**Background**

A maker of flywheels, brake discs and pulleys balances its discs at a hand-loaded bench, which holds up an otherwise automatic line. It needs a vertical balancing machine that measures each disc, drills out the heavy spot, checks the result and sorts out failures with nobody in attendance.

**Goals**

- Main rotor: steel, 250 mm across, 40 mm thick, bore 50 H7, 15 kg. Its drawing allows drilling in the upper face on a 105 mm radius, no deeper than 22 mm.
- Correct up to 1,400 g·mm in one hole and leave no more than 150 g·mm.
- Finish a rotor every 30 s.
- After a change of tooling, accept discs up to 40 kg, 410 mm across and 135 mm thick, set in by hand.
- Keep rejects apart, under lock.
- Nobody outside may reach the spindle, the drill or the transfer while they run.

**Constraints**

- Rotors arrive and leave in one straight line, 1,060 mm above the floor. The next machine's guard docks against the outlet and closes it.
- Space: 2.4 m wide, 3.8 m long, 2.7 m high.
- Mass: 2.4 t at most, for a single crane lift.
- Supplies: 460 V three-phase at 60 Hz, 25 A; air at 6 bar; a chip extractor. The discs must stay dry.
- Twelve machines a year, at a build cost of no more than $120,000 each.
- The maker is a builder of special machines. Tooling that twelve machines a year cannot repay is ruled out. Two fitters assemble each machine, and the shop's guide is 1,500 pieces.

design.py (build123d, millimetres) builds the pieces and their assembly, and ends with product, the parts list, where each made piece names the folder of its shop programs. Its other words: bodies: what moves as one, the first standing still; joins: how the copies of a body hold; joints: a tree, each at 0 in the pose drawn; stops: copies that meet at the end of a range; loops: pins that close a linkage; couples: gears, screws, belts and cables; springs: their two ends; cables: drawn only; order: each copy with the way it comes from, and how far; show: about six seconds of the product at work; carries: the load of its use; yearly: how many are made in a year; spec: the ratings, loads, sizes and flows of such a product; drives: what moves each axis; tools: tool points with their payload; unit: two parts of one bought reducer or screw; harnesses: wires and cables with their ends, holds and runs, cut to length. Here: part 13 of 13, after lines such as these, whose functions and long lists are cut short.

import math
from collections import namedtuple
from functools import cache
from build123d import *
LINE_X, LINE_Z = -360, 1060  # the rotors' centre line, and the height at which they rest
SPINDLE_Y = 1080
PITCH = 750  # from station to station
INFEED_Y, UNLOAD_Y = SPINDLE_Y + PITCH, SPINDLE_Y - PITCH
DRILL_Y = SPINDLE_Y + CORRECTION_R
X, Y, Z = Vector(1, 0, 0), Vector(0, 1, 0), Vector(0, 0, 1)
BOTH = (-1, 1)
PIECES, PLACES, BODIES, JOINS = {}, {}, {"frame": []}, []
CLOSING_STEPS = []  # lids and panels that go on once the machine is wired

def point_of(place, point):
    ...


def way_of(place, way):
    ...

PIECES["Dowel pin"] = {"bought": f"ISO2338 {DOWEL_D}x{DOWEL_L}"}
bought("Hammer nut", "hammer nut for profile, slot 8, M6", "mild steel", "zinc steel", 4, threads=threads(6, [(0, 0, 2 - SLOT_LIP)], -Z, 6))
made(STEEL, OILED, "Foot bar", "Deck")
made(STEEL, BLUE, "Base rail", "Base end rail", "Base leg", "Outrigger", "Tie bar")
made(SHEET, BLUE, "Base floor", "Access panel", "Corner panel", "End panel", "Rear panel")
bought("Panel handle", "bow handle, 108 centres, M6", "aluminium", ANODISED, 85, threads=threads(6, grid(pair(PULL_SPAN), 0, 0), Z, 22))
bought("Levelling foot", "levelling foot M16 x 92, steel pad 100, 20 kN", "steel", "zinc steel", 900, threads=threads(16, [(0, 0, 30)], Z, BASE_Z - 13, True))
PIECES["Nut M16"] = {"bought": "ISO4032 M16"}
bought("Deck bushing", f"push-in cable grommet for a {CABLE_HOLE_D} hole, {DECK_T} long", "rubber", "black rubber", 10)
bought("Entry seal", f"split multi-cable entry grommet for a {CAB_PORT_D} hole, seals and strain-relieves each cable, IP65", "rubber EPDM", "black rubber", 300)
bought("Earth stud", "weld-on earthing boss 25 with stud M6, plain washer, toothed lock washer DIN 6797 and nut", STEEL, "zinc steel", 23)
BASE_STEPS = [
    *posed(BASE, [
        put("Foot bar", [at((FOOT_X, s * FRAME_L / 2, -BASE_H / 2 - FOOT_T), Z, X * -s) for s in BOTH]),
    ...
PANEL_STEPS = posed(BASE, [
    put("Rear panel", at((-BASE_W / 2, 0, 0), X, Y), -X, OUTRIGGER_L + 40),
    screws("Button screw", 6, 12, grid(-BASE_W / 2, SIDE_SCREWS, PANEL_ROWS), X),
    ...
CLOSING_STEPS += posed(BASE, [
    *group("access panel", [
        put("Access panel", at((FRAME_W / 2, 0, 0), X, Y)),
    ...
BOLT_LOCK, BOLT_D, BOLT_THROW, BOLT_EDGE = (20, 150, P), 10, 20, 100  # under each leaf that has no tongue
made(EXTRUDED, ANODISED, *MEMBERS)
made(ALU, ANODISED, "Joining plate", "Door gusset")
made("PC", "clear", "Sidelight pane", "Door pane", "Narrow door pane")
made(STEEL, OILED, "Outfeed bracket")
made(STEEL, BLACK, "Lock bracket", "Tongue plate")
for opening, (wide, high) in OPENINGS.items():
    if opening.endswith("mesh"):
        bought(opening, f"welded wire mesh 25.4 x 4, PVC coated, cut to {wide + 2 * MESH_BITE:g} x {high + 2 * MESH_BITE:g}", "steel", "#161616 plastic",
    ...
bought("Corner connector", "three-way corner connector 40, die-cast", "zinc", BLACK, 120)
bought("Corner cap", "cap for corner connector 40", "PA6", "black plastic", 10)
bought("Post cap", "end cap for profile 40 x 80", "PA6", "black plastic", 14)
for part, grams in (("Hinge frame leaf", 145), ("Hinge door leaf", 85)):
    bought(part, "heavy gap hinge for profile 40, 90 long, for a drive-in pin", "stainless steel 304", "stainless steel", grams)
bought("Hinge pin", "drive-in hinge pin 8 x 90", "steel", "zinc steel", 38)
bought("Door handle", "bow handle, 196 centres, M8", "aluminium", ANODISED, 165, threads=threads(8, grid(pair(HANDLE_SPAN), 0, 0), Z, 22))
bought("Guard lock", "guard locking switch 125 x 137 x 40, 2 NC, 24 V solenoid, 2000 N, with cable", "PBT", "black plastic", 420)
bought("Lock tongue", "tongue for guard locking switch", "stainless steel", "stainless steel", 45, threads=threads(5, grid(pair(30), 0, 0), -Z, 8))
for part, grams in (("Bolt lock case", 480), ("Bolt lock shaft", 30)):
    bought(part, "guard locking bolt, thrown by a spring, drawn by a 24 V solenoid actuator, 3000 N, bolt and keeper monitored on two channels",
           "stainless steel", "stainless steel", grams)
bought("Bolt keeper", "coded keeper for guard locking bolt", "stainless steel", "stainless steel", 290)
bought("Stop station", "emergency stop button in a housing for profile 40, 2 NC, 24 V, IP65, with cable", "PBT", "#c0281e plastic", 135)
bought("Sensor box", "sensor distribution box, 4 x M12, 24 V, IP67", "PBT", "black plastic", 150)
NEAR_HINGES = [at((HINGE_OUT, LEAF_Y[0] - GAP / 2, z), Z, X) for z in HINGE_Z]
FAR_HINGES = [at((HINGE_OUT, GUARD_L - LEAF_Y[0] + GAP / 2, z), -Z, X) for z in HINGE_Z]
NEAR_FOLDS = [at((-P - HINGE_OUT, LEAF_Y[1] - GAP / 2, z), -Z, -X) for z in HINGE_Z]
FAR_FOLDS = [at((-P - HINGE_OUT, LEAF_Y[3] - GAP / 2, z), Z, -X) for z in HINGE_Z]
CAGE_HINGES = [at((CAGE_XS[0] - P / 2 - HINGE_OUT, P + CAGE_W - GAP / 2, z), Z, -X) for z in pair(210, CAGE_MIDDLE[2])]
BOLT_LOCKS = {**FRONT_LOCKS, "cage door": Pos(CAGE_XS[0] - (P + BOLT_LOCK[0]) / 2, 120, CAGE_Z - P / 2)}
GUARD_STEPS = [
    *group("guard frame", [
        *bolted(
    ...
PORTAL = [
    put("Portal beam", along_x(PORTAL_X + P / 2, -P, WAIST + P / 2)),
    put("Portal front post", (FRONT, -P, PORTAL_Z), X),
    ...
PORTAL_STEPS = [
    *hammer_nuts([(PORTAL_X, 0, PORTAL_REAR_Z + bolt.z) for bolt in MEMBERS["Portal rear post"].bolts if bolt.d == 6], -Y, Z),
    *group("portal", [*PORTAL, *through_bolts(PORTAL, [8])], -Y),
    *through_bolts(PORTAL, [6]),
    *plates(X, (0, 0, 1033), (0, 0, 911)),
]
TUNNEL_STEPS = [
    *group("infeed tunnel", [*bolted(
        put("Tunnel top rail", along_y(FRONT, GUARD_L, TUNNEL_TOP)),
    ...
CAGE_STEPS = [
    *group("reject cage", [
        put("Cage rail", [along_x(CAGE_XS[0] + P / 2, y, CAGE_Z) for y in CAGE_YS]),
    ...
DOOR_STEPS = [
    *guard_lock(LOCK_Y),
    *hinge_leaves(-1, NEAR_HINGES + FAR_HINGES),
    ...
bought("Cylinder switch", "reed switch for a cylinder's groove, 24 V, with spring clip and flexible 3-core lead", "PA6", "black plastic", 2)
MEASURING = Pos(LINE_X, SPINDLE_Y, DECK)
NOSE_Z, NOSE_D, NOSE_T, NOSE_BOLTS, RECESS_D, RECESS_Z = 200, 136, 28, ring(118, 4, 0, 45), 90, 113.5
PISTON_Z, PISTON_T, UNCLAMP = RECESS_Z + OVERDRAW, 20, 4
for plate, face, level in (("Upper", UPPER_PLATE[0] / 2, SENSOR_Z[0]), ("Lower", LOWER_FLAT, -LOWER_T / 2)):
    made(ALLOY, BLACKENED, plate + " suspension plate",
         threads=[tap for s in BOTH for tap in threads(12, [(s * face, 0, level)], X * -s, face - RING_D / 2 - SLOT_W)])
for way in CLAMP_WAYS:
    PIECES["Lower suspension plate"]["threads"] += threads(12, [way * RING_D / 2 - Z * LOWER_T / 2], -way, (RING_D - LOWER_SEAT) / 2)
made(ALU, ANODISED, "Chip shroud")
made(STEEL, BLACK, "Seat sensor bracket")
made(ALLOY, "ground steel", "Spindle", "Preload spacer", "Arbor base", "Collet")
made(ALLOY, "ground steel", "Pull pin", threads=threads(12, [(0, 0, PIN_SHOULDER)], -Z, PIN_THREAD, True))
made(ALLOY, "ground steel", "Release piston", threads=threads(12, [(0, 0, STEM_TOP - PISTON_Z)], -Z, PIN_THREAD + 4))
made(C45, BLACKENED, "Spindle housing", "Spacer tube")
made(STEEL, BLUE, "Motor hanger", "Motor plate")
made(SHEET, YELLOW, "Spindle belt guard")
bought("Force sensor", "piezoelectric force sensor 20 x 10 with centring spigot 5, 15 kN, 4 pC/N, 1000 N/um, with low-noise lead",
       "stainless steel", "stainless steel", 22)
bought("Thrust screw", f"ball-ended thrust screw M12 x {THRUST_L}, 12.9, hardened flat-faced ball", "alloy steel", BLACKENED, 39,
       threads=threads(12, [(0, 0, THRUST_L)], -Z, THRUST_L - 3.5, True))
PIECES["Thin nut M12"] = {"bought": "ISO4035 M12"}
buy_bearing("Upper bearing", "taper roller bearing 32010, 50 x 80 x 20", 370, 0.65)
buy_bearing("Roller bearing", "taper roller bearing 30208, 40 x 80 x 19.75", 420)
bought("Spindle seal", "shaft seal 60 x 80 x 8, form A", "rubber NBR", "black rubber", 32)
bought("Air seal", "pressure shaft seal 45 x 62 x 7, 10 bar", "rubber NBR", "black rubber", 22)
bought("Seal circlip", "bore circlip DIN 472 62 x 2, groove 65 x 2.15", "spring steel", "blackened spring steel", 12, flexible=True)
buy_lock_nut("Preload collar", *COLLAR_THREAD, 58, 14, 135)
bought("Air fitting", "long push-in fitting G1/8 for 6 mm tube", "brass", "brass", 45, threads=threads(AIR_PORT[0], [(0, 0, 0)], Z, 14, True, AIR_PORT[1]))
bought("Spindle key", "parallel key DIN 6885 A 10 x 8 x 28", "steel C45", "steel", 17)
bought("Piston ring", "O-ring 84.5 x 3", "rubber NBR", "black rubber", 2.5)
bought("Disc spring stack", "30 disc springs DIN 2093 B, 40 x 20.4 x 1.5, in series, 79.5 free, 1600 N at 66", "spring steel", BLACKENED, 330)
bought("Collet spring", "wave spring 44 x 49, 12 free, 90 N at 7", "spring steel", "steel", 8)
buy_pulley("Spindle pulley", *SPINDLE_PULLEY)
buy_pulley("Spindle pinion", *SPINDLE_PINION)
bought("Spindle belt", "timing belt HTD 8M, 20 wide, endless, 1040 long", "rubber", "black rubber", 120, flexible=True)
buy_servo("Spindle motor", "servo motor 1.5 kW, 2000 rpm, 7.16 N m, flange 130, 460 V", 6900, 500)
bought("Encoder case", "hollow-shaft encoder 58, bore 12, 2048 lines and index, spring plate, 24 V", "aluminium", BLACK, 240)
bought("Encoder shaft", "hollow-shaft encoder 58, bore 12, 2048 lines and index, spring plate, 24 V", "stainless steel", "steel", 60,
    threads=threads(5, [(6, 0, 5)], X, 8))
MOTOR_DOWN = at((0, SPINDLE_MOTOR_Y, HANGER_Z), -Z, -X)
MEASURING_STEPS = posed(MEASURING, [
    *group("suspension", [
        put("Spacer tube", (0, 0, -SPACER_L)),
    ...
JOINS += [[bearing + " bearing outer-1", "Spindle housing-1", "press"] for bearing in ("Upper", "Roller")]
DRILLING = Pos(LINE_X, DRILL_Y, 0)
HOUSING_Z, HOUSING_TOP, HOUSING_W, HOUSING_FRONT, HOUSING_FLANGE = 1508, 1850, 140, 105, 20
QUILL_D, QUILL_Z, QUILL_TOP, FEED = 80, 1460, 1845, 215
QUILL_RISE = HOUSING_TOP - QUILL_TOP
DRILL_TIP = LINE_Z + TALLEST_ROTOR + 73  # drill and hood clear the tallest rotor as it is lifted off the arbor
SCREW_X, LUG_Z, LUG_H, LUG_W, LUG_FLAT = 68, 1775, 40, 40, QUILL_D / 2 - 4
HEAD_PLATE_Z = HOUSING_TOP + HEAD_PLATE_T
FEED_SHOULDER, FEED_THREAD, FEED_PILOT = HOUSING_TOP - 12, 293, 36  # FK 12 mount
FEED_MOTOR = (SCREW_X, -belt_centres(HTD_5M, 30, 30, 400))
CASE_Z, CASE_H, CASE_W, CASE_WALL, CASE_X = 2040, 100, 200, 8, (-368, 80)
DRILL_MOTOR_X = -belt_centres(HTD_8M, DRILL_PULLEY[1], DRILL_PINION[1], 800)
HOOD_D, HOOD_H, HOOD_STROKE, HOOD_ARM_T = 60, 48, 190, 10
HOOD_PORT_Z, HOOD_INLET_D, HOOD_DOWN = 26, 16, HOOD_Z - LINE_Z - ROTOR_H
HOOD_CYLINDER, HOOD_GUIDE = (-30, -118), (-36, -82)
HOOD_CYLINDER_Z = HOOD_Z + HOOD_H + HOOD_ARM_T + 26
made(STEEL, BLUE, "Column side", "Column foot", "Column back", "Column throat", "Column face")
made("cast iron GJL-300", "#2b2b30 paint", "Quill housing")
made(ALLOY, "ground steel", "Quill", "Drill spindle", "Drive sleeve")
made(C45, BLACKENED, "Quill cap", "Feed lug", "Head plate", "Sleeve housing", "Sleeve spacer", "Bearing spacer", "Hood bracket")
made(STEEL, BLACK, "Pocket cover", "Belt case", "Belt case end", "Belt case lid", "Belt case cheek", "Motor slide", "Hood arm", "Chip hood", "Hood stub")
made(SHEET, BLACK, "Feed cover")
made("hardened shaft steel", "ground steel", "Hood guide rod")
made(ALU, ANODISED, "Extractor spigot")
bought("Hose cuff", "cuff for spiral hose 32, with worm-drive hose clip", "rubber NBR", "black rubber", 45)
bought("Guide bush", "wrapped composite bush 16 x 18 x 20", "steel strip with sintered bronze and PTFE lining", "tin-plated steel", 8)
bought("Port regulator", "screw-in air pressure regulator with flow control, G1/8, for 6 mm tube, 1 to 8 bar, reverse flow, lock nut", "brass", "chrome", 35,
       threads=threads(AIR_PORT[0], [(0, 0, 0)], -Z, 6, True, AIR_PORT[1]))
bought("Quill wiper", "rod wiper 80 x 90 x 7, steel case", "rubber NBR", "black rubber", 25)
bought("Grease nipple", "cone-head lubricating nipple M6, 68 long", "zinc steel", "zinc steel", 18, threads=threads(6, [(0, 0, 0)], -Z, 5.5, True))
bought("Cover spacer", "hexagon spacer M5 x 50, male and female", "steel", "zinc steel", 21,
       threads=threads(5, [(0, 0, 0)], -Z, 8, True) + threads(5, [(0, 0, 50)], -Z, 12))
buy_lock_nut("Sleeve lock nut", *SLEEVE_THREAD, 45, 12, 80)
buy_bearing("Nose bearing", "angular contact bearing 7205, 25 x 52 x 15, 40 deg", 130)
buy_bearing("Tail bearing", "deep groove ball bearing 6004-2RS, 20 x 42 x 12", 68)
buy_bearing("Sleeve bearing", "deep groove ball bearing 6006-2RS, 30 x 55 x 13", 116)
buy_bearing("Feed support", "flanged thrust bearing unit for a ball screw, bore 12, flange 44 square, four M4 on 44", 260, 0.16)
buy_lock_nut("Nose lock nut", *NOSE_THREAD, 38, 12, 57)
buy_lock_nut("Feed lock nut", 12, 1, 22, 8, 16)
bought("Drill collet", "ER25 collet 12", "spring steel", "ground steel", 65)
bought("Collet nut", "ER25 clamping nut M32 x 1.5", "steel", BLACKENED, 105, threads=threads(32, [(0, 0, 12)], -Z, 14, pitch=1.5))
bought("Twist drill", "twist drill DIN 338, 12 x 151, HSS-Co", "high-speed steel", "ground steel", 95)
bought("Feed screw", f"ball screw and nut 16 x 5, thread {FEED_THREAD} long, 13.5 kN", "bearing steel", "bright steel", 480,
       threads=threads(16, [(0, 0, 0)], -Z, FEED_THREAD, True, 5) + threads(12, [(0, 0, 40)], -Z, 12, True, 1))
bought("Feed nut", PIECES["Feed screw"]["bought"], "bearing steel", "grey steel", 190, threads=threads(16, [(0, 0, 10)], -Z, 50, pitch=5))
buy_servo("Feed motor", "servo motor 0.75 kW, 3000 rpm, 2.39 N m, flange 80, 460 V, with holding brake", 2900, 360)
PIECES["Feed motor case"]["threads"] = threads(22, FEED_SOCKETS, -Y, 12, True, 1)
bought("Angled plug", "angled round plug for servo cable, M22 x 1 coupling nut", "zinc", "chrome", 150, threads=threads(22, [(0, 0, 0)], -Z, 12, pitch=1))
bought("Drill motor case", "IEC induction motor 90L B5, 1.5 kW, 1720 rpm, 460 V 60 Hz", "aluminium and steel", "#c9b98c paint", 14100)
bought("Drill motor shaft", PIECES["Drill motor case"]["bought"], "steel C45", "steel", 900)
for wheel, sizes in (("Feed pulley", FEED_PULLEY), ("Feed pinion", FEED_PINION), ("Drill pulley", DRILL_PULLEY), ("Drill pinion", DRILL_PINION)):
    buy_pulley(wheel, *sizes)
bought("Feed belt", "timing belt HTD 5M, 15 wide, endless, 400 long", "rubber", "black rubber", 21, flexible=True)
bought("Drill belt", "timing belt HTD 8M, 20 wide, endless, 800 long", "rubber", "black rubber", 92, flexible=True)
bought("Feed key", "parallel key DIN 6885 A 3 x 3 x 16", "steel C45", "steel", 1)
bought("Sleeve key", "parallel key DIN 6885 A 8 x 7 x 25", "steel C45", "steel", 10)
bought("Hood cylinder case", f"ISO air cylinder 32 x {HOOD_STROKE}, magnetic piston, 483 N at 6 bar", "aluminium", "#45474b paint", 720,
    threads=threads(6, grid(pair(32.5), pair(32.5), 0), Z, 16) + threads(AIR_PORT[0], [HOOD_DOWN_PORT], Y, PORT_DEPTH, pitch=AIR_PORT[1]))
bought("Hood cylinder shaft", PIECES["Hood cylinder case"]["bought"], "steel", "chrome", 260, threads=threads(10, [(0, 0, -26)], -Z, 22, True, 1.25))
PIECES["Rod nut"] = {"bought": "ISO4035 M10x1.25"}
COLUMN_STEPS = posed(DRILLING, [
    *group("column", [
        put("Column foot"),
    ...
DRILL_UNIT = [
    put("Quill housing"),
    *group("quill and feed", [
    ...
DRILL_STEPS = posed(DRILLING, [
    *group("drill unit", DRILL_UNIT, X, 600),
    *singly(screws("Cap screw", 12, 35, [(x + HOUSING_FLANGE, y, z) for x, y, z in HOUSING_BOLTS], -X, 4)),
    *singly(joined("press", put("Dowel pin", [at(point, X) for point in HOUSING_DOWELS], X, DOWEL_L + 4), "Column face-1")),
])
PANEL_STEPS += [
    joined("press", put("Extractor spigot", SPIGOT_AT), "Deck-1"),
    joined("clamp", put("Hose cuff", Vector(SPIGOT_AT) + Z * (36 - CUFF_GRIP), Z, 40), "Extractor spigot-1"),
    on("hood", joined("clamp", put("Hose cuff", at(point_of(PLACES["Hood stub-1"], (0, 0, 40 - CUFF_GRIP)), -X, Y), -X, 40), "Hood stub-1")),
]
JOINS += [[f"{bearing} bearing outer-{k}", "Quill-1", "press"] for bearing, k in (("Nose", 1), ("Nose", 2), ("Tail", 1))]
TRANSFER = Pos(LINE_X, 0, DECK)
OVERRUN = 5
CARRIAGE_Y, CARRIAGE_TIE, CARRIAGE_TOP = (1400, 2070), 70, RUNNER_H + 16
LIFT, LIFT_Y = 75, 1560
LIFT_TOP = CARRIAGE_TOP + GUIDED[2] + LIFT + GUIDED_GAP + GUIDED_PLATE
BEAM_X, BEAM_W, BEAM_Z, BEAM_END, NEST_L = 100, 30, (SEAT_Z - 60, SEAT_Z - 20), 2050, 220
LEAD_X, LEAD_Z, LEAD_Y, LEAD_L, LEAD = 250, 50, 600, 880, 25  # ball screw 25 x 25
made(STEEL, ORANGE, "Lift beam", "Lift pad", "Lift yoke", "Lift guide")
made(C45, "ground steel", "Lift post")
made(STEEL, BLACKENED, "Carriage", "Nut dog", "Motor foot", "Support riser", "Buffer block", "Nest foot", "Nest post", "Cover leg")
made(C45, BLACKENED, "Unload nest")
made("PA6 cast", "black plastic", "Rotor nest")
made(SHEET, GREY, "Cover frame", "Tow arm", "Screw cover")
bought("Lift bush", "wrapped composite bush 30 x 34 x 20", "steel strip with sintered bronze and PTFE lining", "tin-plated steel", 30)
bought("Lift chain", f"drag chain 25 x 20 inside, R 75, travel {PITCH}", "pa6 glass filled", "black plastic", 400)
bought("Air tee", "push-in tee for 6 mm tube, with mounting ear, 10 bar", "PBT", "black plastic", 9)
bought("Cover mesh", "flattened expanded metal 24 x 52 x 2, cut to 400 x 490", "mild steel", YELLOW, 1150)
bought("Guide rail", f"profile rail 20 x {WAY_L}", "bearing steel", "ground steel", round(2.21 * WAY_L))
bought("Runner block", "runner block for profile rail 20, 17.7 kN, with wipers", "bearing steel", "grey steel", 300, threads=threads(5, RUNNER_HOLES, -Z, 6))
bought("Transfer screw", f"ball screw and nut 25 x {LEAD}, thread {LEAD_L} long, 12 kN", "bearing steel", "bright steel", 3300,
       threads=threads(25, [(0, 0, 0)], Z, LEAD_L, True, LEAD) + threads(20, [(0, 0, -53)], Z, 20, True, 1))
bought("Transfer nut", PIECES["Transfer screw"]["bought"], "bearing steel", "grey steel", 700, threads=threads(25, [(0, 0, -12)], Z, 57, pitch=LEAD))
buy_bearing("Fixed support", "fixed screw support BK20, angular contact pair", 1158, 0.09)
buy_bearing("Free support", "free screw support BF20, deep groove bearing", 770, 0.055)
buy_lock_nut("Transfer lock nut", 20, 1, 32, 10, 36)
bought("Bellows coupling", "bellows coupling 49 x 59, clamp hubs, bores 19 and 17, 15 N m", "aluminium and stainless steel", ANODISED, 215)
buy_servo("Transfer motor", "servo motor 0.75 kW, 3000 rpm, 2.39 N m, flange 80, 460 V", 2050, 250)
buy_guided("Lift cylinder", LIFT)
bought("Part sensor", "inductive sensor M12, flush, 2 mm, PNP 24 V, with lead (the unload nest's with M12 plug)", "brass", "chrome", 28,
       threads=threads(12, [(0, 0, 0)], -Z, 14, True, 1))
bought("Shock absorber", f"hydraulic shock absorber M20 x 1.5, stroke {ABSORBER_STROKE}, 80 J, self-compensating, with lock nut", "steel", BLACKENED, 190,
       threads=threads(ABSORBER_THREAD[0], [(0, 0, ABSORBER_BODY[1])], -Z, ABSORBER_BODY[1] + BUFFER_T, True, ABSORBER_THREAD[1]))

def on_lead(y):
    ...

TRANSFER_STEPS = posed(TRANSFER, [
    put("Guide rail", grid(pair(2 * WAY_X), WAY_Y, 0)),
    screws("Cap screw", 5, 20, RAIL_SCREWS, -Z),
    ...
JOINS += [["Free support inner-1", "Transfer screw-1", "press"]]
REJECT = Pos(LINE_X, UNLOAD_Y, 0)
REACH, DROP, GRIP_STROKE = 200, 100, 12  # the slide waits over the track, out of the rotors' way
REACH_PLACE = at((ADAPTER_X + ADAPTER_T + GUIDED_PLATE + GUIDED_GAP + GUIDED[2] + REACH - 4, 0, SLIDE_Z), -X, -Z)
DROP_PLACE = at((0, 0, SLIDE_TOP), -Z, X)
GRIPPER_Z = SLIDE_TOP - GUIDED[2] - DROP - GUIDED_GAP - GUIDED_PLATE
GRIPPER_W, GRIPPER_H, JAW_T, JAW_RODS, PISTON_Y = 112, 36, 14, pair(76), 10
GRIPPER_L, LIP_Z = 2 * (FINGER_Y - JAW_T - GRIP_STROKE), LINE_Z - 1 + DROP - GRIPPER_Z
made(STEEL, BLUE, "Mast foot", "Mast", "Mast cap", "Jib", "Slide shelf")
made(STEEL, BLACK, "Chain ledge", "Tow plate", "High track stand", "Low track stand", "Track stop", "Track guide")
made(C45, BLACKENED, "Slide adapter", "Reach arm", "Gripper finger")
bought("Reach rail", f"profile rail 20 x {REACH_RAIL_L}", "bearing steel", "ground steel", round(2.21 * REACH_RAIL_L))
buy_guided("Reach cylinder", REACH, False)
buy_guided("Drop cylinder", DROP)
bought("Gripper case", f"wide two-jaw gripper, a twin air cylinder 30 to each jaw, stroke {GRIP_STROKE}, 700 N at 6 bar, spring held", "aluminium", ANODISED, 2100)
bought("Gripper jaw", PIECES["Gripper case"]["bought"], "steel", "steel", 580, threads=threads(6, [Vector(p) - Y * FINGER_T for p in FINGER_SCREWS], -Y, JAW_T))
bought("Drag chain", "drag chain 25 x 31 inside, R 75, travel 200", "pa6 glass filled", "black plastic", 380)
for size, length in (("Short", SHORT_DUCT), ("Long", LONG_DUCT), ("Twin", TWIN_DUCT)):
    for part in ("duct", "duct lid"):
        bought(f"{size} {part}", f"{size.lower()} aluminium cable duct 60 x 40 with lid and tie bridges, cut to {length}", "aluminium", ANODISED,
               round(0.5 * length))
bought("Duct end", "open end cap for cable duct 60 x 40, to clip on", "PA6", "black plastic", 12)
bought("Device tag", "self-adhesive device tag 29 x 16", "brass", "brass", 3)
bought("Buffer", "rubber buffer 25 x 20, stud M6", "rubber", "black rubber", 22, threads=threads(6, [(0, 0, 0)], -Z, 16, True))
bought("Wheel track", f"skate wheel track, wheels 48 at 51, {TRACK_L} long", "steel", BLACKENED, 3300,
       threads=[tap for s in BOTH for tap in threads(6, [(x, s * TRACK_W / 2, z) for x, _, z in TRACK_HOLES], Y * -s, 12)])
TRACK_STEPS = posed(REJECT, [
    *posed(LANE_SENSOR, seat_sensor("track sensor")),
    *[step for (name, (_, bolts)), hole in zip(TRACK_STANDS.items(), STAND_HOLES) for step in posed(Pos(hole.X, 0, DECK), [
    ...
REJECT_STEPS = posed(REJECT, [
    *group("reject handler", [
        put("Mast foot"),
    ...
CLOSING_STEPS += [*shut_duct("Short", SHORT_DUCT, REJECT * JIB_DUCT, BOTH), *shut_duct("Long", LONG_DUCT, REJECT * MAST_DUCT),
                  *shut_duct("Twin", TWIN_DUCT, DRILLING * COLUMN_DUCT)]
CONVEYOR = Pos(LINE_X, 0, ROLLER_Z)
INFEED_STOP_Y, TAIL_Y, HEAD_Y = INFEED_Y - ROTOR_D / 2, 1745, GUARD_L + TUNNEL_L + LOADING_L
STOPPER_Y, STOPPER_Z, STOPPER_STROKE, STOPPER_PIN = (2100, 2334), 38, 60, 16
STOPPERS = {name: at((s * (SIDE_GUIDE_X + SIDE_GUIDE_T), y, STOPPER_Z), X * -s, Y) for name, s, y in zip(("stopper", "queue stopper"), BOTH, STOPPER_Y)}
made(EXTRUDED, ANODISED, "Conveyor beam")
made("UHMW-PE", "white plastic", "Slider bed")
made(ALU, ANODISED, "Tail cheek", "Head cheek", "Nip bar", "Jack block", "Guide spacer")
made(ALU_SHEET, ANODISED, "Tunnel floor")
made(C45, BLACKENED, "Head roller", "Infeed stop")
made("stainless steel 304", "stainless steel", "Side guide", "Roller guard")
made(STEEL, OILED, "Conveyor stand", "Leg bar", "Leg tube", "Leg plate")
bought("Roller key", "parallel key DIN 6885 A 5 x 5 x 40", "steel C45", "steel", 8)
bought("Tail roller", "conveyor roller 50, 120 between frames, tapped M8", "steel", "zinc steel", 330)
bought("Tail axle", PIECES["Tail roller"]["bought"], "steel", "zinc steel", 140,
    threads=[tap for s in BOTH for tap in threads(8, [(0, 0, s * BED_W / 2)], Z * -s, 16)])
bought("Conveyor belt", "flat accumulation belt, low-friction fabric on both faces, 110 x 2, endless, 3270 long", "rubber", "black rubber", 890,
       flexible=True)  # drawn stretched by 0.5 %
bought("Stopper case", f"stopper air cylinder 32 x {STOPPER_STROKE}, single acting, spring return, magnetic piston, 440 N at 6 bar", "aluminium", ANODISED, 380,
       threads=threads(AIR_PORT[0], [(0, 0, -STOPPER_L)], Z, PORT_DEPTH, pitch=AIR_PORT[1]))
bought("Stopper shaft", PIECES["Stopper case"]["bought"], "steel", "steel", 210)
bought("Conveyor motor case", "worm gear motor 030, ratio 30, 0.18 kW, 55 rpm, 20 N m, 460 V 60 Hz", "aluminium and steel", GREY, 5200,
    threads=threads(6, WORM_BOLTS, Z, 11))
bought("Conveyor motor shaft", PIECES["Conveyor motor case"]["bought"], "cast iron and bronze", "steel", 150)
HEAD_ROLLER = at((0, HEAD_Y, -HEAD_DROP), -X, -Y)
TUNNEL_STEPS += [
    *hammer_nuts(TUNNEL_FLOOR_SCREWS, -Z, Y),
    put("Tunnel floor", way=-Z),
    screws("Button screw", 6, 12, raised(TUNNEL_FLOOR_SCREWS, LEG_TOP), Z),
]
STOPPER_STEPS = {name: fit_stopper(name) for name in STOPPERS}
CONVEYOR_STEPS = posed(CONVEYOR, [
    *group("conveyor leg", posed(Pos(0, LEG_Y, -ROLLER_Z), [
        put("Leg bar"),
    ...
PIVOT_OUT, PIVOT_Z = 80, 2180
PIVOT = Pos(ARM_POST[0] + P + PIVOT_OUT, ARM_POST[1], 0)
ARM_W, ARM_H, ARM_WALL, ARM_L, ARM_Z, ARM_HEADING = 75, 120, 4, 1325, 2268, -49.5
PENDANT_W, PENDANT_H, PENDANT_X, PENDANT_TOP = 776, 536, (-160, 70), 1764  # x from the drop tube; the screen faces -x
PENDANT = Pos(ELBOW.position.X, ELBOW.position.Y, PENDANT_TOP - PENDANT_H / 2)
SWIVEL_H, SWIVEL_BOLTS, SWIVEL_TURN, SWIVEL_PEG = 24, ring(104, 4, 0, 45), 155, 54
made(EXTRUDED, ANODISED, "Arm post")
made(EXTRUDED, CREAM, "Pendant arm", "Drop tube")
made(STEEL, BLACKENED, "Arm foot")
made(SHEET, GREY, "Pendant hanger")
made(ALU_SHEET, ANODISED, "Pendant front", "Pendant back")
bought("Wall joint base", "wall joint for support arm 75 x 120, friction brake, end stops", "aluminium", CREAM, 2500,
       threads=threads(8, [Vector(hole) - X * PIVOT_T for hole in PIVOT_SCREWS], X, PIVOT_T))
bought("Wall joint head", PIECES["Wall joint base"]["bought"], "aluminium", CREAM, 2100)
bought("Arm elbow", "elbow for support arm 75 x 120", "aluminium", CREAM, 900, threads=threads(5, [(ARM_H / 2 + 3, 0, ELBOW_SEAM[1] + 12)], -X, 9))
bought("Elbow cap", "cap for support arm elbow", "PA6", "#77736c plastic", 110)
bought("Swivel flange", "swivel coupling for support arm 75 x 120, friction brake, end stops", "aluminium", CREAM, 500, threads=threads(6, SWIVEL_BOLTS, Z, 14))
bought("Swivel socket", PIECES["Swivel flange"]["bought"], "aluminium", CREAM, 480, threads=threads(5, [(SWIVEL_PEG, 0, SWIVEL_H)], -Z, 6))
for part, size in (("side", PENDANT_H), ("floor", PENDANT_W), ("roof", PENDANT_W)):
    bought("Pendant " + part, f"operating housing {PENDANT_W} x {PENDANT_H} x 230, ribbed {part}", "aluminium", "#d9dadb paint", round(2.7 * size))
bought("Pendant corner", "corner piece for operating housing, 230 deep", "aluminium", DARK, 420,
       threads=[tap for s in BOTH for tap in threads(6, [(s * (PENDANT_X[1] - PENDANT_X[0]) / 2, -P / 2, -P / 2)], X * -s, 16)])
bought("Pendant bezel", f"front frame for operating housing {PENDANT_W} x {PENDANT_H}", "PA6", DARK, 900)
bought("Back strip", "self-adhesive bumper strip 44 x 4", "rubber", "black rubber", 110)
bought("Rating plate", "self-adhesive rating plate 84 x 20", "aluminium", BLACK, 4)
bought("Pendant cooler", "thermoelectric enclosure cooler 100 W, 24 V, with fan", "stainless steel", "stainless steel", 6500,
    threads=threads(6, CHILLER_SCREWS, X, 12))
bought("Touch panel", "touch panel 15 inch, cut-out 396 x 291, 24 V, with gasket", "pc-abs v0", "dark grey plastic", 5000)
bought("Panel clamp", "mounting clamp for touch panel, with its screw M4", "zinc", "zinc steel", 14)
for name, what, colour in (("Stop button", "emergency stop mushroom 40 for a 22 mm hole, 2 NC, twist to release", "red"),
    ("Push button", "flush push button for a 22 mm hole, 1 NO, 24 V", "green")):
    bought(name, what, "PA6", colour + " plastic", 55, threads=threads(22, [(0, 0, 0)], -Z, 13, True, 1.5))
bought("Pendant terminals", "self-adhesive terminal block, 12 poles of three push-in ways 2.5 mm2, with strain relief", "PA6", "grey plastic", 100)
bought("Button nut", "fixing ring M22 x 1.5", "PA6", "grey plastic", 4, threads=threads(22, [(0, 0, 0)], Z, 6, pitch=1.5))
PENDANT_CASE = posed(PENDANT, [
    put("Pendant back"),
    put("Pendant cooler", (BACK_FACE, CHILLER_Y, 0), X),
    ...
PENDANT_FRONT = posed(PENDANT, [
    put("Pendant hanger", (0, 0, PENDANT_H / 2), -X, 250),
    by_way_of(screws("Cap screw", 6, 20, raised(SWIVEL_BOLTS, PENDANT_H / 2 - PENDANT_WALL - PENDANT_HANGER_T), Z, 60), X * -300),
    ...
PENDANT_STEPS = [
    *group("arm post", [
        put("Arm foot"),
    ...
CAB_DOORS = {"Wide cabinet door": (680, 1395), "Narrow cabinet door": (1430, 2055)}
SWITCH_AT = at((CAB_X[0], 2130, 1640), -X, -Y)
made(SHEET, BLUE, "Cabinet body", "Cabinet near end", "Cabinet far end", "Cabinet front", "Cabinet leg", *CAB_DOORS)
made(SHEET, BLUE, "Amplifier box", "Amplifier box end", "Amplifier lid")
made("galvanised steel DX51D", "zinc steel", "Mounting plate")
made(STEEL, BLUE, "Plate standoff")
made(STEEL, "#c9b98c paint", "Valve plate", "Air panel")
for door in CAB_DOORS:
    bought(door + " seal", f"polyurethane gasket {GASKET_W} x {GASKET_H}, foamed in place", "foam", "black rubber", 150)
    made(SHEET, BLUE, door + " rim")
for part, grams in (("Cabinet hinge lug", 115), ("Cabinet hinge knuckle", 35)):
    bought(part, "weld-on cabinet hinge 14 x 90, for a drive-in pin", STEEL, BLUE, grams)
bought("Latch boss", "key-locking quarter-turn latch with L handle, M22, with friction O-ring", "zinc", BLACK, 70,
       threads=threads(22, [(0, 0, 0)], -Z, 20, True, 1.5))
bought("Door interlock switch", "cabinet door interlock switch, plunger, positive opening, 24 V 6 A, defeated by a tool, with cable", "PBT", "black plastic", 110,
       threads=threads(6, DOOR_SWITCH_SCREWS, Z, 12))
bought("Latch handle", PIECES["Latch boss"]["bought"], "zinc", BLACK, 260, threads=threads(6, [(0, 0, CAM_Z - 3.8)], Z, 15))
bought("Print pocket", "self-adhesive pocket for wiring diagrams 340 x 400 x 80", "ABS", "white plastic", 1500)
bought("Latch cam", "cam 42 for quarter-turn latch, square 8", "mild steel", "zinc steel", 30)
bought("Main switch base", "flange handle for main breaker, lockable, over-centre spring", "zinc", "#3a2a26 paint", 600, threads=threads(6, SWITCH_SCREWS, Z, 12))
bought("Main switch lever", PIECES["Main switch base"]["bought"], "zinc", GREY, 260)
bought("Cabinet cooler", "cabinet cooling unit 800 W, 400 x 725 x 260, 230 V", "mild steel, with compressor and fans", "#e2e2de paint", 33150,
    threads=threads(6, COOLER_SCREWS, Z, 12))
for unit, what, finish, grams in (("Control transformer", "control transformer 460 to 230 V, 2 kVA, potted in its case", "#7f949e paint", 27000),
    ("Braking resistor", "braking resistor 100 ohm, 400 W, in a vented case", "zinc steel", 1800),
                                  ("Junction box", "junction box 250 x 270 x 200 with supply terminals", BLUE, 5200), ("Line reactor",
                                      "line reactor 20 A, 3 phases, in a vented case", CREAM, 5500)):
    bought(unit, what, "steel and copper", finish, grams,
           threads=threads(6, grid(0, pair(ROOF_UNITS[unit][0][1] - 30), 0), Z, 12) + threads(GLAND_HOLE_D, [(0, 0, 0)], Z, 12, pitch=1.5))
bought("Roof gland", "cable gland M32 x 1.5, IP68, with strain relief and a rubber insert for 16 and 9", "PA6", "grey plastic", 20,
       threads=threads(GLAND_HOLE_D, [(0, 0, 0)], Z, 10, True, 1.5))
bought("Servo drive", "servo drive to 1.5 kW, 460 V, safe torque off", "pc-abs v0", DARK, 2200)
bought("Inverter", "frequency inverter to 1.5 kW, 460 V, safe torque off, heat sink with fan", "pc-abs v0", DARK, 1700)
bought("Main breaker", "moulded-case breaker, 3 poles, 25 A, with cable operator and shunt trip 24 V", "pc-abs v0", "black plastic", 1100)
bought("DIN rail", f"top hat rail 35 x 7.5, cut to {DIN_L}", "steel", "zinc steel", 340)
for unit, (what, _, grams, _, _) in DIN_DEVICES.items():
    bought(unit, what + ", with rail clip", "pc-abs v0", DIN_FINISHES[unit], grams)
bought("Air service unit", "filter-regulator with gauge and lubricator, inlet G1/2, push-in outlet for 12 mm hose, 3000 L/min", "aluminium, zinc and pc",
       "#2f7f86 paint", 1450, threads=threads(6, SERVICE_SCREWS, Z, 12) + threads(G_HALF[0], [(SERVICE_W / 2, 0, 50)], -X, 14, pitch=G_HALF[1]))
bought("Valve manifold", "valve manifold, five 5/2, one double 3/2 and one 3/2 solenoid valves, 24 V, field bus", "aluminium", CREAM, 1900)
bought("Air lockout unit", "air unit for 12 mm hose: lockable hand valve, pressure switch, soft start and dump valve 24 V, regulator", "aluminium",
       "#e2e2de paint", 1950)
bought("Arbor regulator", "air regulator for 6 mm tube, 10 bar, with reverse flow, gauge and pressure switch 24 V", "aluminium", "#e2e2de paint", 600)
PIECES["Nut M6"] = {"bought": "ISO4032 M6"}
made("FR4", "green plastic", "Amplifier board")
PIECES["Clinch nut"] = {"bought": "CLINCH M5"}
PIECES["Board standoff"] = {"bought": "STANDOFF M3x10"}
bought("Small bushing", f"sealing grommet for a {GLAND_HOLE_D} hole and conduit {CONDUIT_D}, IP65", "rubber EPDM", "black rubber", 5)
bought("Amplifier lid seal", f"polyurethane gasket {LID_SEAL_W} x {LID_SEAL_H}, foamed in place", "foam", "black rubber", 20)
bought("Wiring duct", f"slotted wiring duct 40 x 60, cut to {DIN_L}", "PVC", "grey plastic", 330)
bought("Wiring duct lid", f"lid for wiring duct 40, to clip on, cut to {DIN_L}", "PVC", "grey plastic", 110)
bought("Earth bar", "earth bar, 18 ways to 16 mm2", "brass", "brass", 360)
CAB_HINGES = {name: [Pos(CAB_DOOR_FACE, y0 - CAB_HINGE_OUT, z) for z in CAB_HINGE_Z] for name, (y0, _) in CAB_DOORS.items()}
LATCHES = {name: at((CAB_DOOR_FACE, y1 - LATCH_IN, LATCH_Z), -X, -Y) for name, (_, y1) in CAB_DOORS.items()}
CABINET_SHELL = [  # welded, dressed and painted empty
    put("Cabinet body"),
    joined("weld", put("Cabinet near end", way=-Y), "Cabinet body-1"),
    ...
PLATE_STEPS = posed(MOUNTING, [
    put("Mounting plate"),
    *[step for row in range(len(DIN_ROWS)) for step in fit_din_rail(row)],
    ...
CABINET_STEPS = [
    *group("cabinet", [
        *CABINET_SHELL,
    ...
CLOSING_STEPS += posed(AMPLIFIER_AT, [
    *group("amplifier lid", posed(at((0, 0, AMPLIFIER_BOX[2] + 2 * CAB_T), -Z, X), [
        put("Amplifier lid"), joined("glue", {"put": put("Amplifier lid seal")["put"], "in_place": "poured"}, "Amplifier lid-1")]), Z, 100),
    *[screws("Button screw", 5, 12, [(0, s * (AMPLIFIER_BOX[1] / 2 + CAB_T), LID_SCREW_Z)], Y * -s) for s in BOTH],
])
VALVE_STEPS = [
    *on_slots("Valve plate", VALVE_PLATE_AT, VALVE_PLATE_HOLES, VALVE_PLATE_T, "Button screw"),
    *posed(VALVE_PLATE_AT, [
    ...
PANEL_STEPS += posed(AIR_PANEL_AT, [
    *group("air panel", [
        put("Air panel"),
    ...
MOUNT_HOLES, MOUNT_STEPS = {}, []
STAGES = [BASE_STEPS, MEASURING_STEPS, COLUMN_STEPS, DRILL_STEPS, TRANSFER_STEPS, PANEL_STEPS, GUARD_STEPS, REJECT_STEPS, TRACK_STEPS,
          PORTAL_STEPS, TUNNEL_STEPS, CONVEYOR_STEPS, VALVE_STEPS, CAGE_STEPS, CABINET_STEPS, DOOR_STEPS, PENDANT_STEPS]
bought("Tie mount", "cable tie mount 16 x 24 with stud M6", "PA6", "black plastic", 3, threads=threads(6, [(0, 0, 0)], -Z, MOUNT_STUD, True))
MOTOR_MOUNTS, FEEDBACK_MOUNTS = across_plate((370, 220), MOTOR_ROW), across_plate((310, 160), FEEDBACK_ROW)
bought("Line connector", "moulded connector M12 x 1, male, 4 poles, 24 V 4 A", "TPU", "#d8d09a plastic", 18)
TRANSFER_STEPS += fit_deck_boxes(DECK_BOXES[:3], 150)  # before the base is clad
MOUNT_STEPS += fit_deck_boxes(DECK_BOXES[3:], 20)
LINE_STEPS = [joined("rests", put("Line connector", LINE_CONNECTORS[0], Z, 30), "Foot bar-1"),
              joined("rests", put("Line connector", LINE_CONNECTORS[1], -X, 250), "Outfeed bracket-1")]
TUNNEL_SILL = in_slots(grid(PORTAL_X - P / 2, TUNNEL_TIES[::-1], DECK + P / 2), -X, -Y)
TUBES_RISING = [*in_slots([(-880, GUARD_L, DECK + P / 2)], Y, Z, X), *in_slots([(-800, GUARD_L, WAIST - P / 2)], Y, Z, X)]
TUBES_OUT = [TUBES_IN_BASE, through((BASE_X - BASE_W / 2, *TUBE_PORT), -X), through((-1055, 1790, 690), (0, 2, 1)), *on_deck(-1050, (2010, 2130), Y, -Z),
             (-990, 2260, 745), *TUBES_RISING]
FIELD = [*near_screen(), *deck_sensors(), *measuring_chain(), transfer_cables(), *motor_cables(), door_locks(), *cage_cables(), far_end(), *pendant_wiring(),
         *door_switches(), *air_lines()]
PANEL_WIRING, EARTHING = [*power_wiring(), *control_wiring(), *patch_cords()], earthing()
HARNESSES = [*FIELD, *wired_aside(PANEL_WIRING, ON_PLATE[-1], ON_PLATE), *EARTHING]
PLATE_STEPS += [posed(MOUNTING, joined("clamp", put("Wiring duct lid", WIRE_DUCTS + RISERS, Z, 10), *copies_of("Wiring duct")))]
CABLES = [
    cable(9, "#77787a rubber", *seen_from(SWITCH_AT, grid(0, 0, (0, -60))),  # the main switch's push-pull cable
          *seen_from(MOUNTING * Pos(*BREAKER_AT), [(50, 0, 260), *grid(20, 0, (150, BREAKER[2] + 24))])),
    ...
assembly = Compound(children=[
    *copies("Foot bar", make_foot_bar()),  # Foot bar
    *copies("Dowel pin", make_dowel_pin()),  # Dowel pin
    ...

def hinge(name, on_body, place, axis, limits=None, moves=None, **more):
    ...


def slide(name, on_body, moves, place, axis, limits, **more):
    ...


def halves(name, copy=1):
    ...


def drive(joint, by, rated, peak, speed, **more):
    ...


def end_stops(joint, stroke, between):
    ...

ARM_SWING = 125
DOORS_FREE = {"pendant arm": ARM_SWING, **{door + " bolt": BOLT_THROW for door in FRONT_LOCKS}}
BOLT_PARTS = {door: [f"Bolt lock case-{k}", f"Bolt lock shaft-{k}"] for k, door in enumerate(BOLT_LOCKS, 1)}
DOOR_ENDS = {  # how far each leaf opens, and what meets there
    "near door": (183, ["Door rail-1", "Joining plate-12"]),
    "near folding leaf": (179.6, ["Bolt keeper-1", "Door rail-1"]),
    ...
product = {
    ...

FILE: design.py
    "pieces": PIECES,
    "bodies": BODIES,
    "joins": JOINS,
    "joints": [
        hinge("spindle", "frame", MEASURING, Z),
        hinge("spindle motor", "frame", MEASURING * MOTOR_DOWN, Z),
        slide("unclamp", "spindle", "drawbar", MEASURING, Z, [0, UNCLAMP]),
        slide("feed", "frame", "quill", DRILLING * Pos(0, 0, QUILL_Z), -Z, [-QUILL_RISE, FEED], after={"hood": HOOD_STROKE}),
        hinge("feed screw", "frame", DRILLING * Pos(SCREW_X, 0, FEED_SHOULDER), Z),
        hinge("feed motor", "frame", DRILLING * Pos(*FEED_MOTOR, HOUSING_TOP), Z),
        hinge("drill", "frame", DRILLING * Pos(0, 0, CASE_Z), -Z, moves="drive sleeve"),
        slide("spline", "drive sleeve", "drill spindle", DRILLING * Pos(0, 0, HEAD_PLATE_Z), -Z, [-QUILL_RISE, FEED]),
        hinge("drill motor", "frame", DRILLING * Pos(DRILL_MOTOR_X, 0, CASE_Z), -Z),
        slide("hood", "frame", "hood", DRILLING * Pos(*HOOD_CYLINDER, HOOD_CYLINDER_Z), -Z, [0, HOOD_STROKE]),
        slide("transfer", "frame", "carriage", TRANSFER * on_lead(CARRIAGE_Y[0]), -Y, [-OVERRUN, PITCH + OVERRUN]),
        hinge("transfer screw", "frame", TRANSFER * on_lead(LEAD_Y), Y),
        slide("lift", "carriage", "lift fork", TRANSFER * Pos(0, LIFT_Y, LIFT_TOP), Z, [0, LIFT]),
        slide("reject reach", "frame", "reject slide", REJECT * REACH_PLACE, -X, [0, REACH]),
        slide("reject drop", "reject slide", "gripper", REJECT * DROP_PLACE, -Z, [0, DROP]),
        slide("far jaw", "gripper", "far jaw", REJECT * Pos(0, 0, GRIPPER_Z - GRIPPER_H / 2), -Y, [0, GRIP_STROKE]),
        slide("near jaw", "gripper", "near jaw", REJECT * Pos(0, 0, GRIPPER_Z - GRIPPER_H / 2), Y, [0, GRIP_STROKE]),
        hinge("conveyor", "frame", CONVEYOR * HEAD_ROLLER, X, moves="head roller"),
        *[slide(name, "frame", name + " pin", CONVEYOR * place, way_of(place, -Z), [0, STOPPER_STROKE]) for name, place in STOPPERS.items()],
        hinge("tail roller", "frame", CONVEYOR * Pos(0, TAIL_Y), X),
        hinge("pendant arm", "frame", PIVOT * Pos(0, 0, PIVOT_Z), Z, [0, ARM_SWING], holds_by=["Wall joint base-1", "Wall joint head-1"]),
        hinge("pendant", "pendant arm", PENDANT * Pos(0, 0, PENDANT_H / 2), Z, [-SWIVEL_TURN, SWIVEL_TURN], after={"pendant arm": -ARM_HEADING},
            holds_by=["Swivel socket-1", "Swivel flange-1"]),
        *[slide(door + " bolt", "frame", door + " bolt", place * Pos(0, 0, BOLT_LOCK[2]), -Z, [0, BOLT_THROW]) for door, place in BOLT_LOCKS.items()],
        hinge("near door", "frame", NEAR_HINGES[0], -Z, [0, DOOR_ENDS["near door"][0]], after=DOORS_FREE),
        hinge("near folding leaf", "near door", NEAR_FOLDS[0], Z, [0, DOOR_ENDS["near folding leaf"][0]],
            after={**DOORS_FREE, "near door": 90}),
        hinge("far door", "frame", FAR_HINGES[0], Z, [0, DOOR_ENDS["far door"][0]], after=DOORS_FREE),
        hinge("far folding leaf", "far door", FAR_FOLDS[0], -Z, [0, DOOR_ENDS["far folding leaf"][0]], after={**DOORS_FREE, "far door": 90}),
        hinge("cage door", "frame", CAGE_HINGES[0], -Z, [0, 150], after={"cage door bolt": BOLT_THROW}),
        *[joint for k, name in enumerate(reversed(CAB_DOORS), 1) for joint in (
            hinge(name.lower(), "frame", CAB_HINGES[name][0], Z, [0, DOOR_ENDS[name.lower()][0]], after={name.lower() + " latch": 90}),
            hinge(name.lower() + " latch", name.lower(), LATCHES[name], -X, [0, 90], holds_by=[f"Latch boss-{k}", f"Latch handle-{k}"]))],
        hinge("main switch", "frame", SWITCH_AT * Pos(0, 0, 26), -Y, [0, 130], holds_by=["Main switch base-1", "Main switch lever-1"]),
    ],
    "stops": [
        {"joint": "feed", "at": -QUILL_RISE, "between": ["Quill-1", "Head plate-1"]},
        {"joint": "feed", "at": FEED, "between": ["Feed lug-1", "Quill housing-1"]},
        {"joint": "transfer", "at": -OVERRUN, "between": ["Carriage-1", "Shock absorber-2"]},
        {"joint": "transfer", "at": PITCH + OVERRUN, "between": ["Carriage-1", "Shock absorber-1"]},
        {"joint": "unclamp", "at": 0, "between": ["Pull pin-1", "Collet-1"]},
        {"joint": "unclamp", "at": UNCLAMP, "between": ["Release piston-1", "Arbor base-1"]},
        *end_stops("hood", HOOD_STROKE, halves("Hood cylinder")),
        *end_stops("lift", LIFT, halves("Lift cylinder")),
        *end_stops("reject reach", REACH, halves("Reach cylinder")),
        *end_stops("reject drop", DROP, halves("Drop cylinder")),
        *[stop for k, name in enumerate(STOPPERS, 1) for stop in end_stops(name, STOPPER_STROKE, halves("Stopper", k))],
        *end_stops("far jaw", GRIP_STROKE, ["Gripper case-1", "Gripper jaw-1"]),
        *end_stops("near jaw", GRIP_STROKE, ["Gripper case-1", "Gripper jaw-2"]),
        *[stop for door, parts in BOLT_PARTS.items() for stop in end_stops(door + " bolt", BOLT_THROW, parts)],
        *[{"joint": door, "at": angle, "between": between} for door, (angle, between) in DOOR_ENDS.items()],
        *[{"joint": "pendant", "at": s * SWIVEL_TURN, "between": ["Set screw M5x8-8", "Swivel flange-1"]} for s in BOTH],
    ],
    "loops": [{"between": ["drill spindle", "quill"], "at": point_of(DRILLING, (0, 0, QUILL_Z)), "axis": Z}],
    "couples": [
        {"follows": "spindle motor", "drive": "spindle", "between": ["Spindle pinion-1", "Spindle pulley-1"], "belt": "Spindle belt-1"},
        {"follows": "feed screw", "drive": "feed", "ratio": 360 / 5, "between": ["Feed screw-1", "Feed nut-1"], "unit": True},
        {"follows": "feed motor", "drive": "feed screw", "between": ["Feed pinion-1", "Feed pulley-1"], "belt": "Feed belt-1"},
        {"follows": "drill motor", "drive": "drill", "between": ["Drill pinion-1", "Drill pulley-1"], "belt": "Drill belt-1"},
        {"follows": "transfer screw", "drive": "transfer", "ratio": 360 / LEAD, "between": ["Transfer screw-1", "Transfer nut-1"], "unit": True},
        {"follows": "tail roller", "drive": "conveyor", "between": ["Tail roller-1", "Head roller-1"], "belt": "Conveyor belt-1"},
    ],
    "springs": [{"copy": "Disc spring stack-1", "from": ["drawbar", point_of(MEASURING, (0, 0, PISTON_Z + PISTON_T))],
        "to": ["spindle", point_of(MEASURING, (0, 0, NOSE_Z))]}],
    # Supplies: mains 460 V, 3 phases, 25 A, at the junction box; 230 V, 8 A, from the control transformer; 24 V, 20 A, from the power supply; air at 6 bar.
    # Junction box, main breaker (6 mm2), line reactor, breaker 1 (10 A, 2.5 mm2), both contactors in series, the five drives.
    # Breaker 2 feeds the transformer, breaker 3 its 230 V to power supply and cooler. Frame, cabinet, doors and each unit have a way on the earth bar.
    # Transfer, feed (with its brake) and spindle servos: servo drives 1, 2 and 3, each by an orange power and a green feedback cable.
    # Drill and conveyor motors: inverters 1 and 2, by black screened cables. The field bus runs from the controller through the drives to the valve manifold.
    # The fuse module shares out 24 V: 2 A each to controller, measuring chain, sensors, valves and shunt trip, 4 A to safety relay and drives, 10 A to the pendant.
    # Part sensors, cylinder switches, the arbor's pressure switch and the two leads to the next machine plug into the sensor boxes, whose yellow trunks go by
    # the terminal row to the controller; the nest's sensor and the supply's pressure switch have cables of their own. Either overtravel sensor brakes the transfer.
    # Each of the five locks and three stop buttons has two inputs of the safety relay. It lets the drives brake, then opens their safe torque off inputs and
    # frees the locks; a stop button drops the contactors and the dump valve too. The cabinet doors' switches give 24 V to the main breaker's shunt trip.
    # The pendant has three cables: 24 V for touch panel and cooler, the buttons, and Ethernet to the measuring computer.
    # Force sensors: coaxial leads to the amplifier board, whose two signals of 0 to 10 V go with the encoder's pulses to the measuring computer.
    # Air: service unit, red hose, lockout unit, yellow hose, valve manifold; its 5/2 valves work reach, drop, gripper, lift (pale) and hood (black),
    # its three 3/2 valves the stoppers and the arbor (blue). Hood, stoppers and arbor have regulators of their own.
    # Chips: from the hood through the black hose to the spigot under the deck, where the shop's extractor is connected.
    "harnesses": HARNESSES,
    "cables": CABLES,
    "drives": [
        drive("spindle", halves("Spindle motor"), 21, 63, 420 * 6),  # 7.16 N m through 24 : 72
        drive("unclamp", ["Spindle-1", "Release piston-1"], 3800, 3800, 20),
        drive("drill", halves("Drill motor"), 16, 36, 860 * 6),  # 8.3 N m through 22 : 44
        drive("feed", halves("Feed motor"), 2600, 7800, 250, brake=True),  # 2.39 N m on a lead of 5
        drive("hood", halves("Hood cylinder"), 120, 415, 400),  # down at 1.5 bar, up at 6
        drive("transfer", halves("Transfer motor"), 540, 1600, 1000),  # 2.39 N m on a lead of 25
        drive("lift", halves("Lift cylinder"), 2350, 2350, 150),
        drive("reject reach", halves("Reach cylinder"), 990, 1178, 300),
        drive("reject drop", halves("Drop cylinder"), 990, 1178, 200),
        drive("far jaw", ["Gripper case-1", "Gripper jaw-1"], 700, 700, 50),
        drive("near jaw", ["Gripper case-1", "Gripper jaw-2"], 700, 700, 50),
        *[drive(name, halves("Stopper", k), 40, 120, 300) for k, name in enumerate(STOPPERS, 1)],  # back by its spring, out at 2 bar
        drive("conveyor", halves("Conveyor motor"), 20, 30, 46 * 6),  # the inverter runs it at 50 Hz: 0.22 m/s
        *[drive(door + " bolt", parts, 10, 20, 100) for door, parts in BOLT_PARTS.items()],
    ],
    "tools": [
        {"on": "Arbor base-1", "at": [LINE_X, SPINDLE_Y, LINE_Z], "payload_kg": 45},
        {"on": "Twist drill-1", "at": [LINE_X, DRILL_Y, DRILL_TIP], "payload_kg": 0},
        {"on": "Rotor nest-3", "at": [LINE_X + BEAM_X, INFEED_Y, LINE_Z - 10], "payload_kg": 45},
        {"on": "Gripper finger-1", "at": [LINE_X, UNLOAD_Y, GRIPPER_Z + LIP_Z], "payload_kg": 15},
    ],
    "carries": [{"on": ["Arbor base-1"], "newtons": 45 * 9.81}],
    "order": [step for stage in (*STAGES, MOUNT_STEPS, LINE_STEPS, CLOSING_STEPS) for step in stage],
    "show": [
        {"move": {"conveyor": 180, "unclamp": UNCLAMP, "lift": LIFT, "reject reach": REACH, "queue stopper": STOPPER_STROKE}, "seconds": 0.7},
        {"move": {"transfer": PITCH}, "seconds": 1.1},
        {"move": {"lift": 0, "unclamp": 0, "reject reach": 0, "queue stopper": 0}, "seconds": 0.7},
        {"move": {"spindle": 720, "transfer": 0, "reject drop": DROP, "hood": HOOD_DOWN}, "seconds": 1.4},
        {"move": {"feed": FEED - 10, "drill": 360, "far jaw": GRIP_STROKE - 1, "near jaw": GRIP_STROKE - 1, "reject drop": 0}, "seconds": 1.2},
        {"move": {"feed": 0, "hood": 0, "drill": 720, "reject reach": REACH, "stopper": STOPPER_STROKE, "conveyor": 540}, "seconds": 1},
    ],
    "spec": {
        "grams": 2100000,
        "volts": 460,
        "watts": 6000,
        "size": [2140, 3450, 2440],
        "work": [{"drive": "feed", "by": "motor", "out": "feed", "travel": FEED + QUILL_RISE, "newtons": 2000, "rated": 2600}],
        "loads": [{"on": "Twist drill-1", "newtons": 2000, "way": Z}, {"in": "Spindle-1", "bar": 6}],
        "flows": [{"of": "air", "bar": 6, "in": point_of(PLACES["Air fitting-1"], (0, 0, 80)), "out": point_of(MEASURING, (0, 0, RECESS_Z - 4)), "bore": 3}],
        "mates": [["Drill spindle-1", "ER25 chuck"], ["Motor slide-1", "IEC 90 B5 bell"], ["Front sill-1", "slot I8"], ["Spindle housing-1", "G1/8 port"],
                  ["Air service unit-1", "G1/2 port"], ["Pendant front-1", "22 hole"]],
    },
}
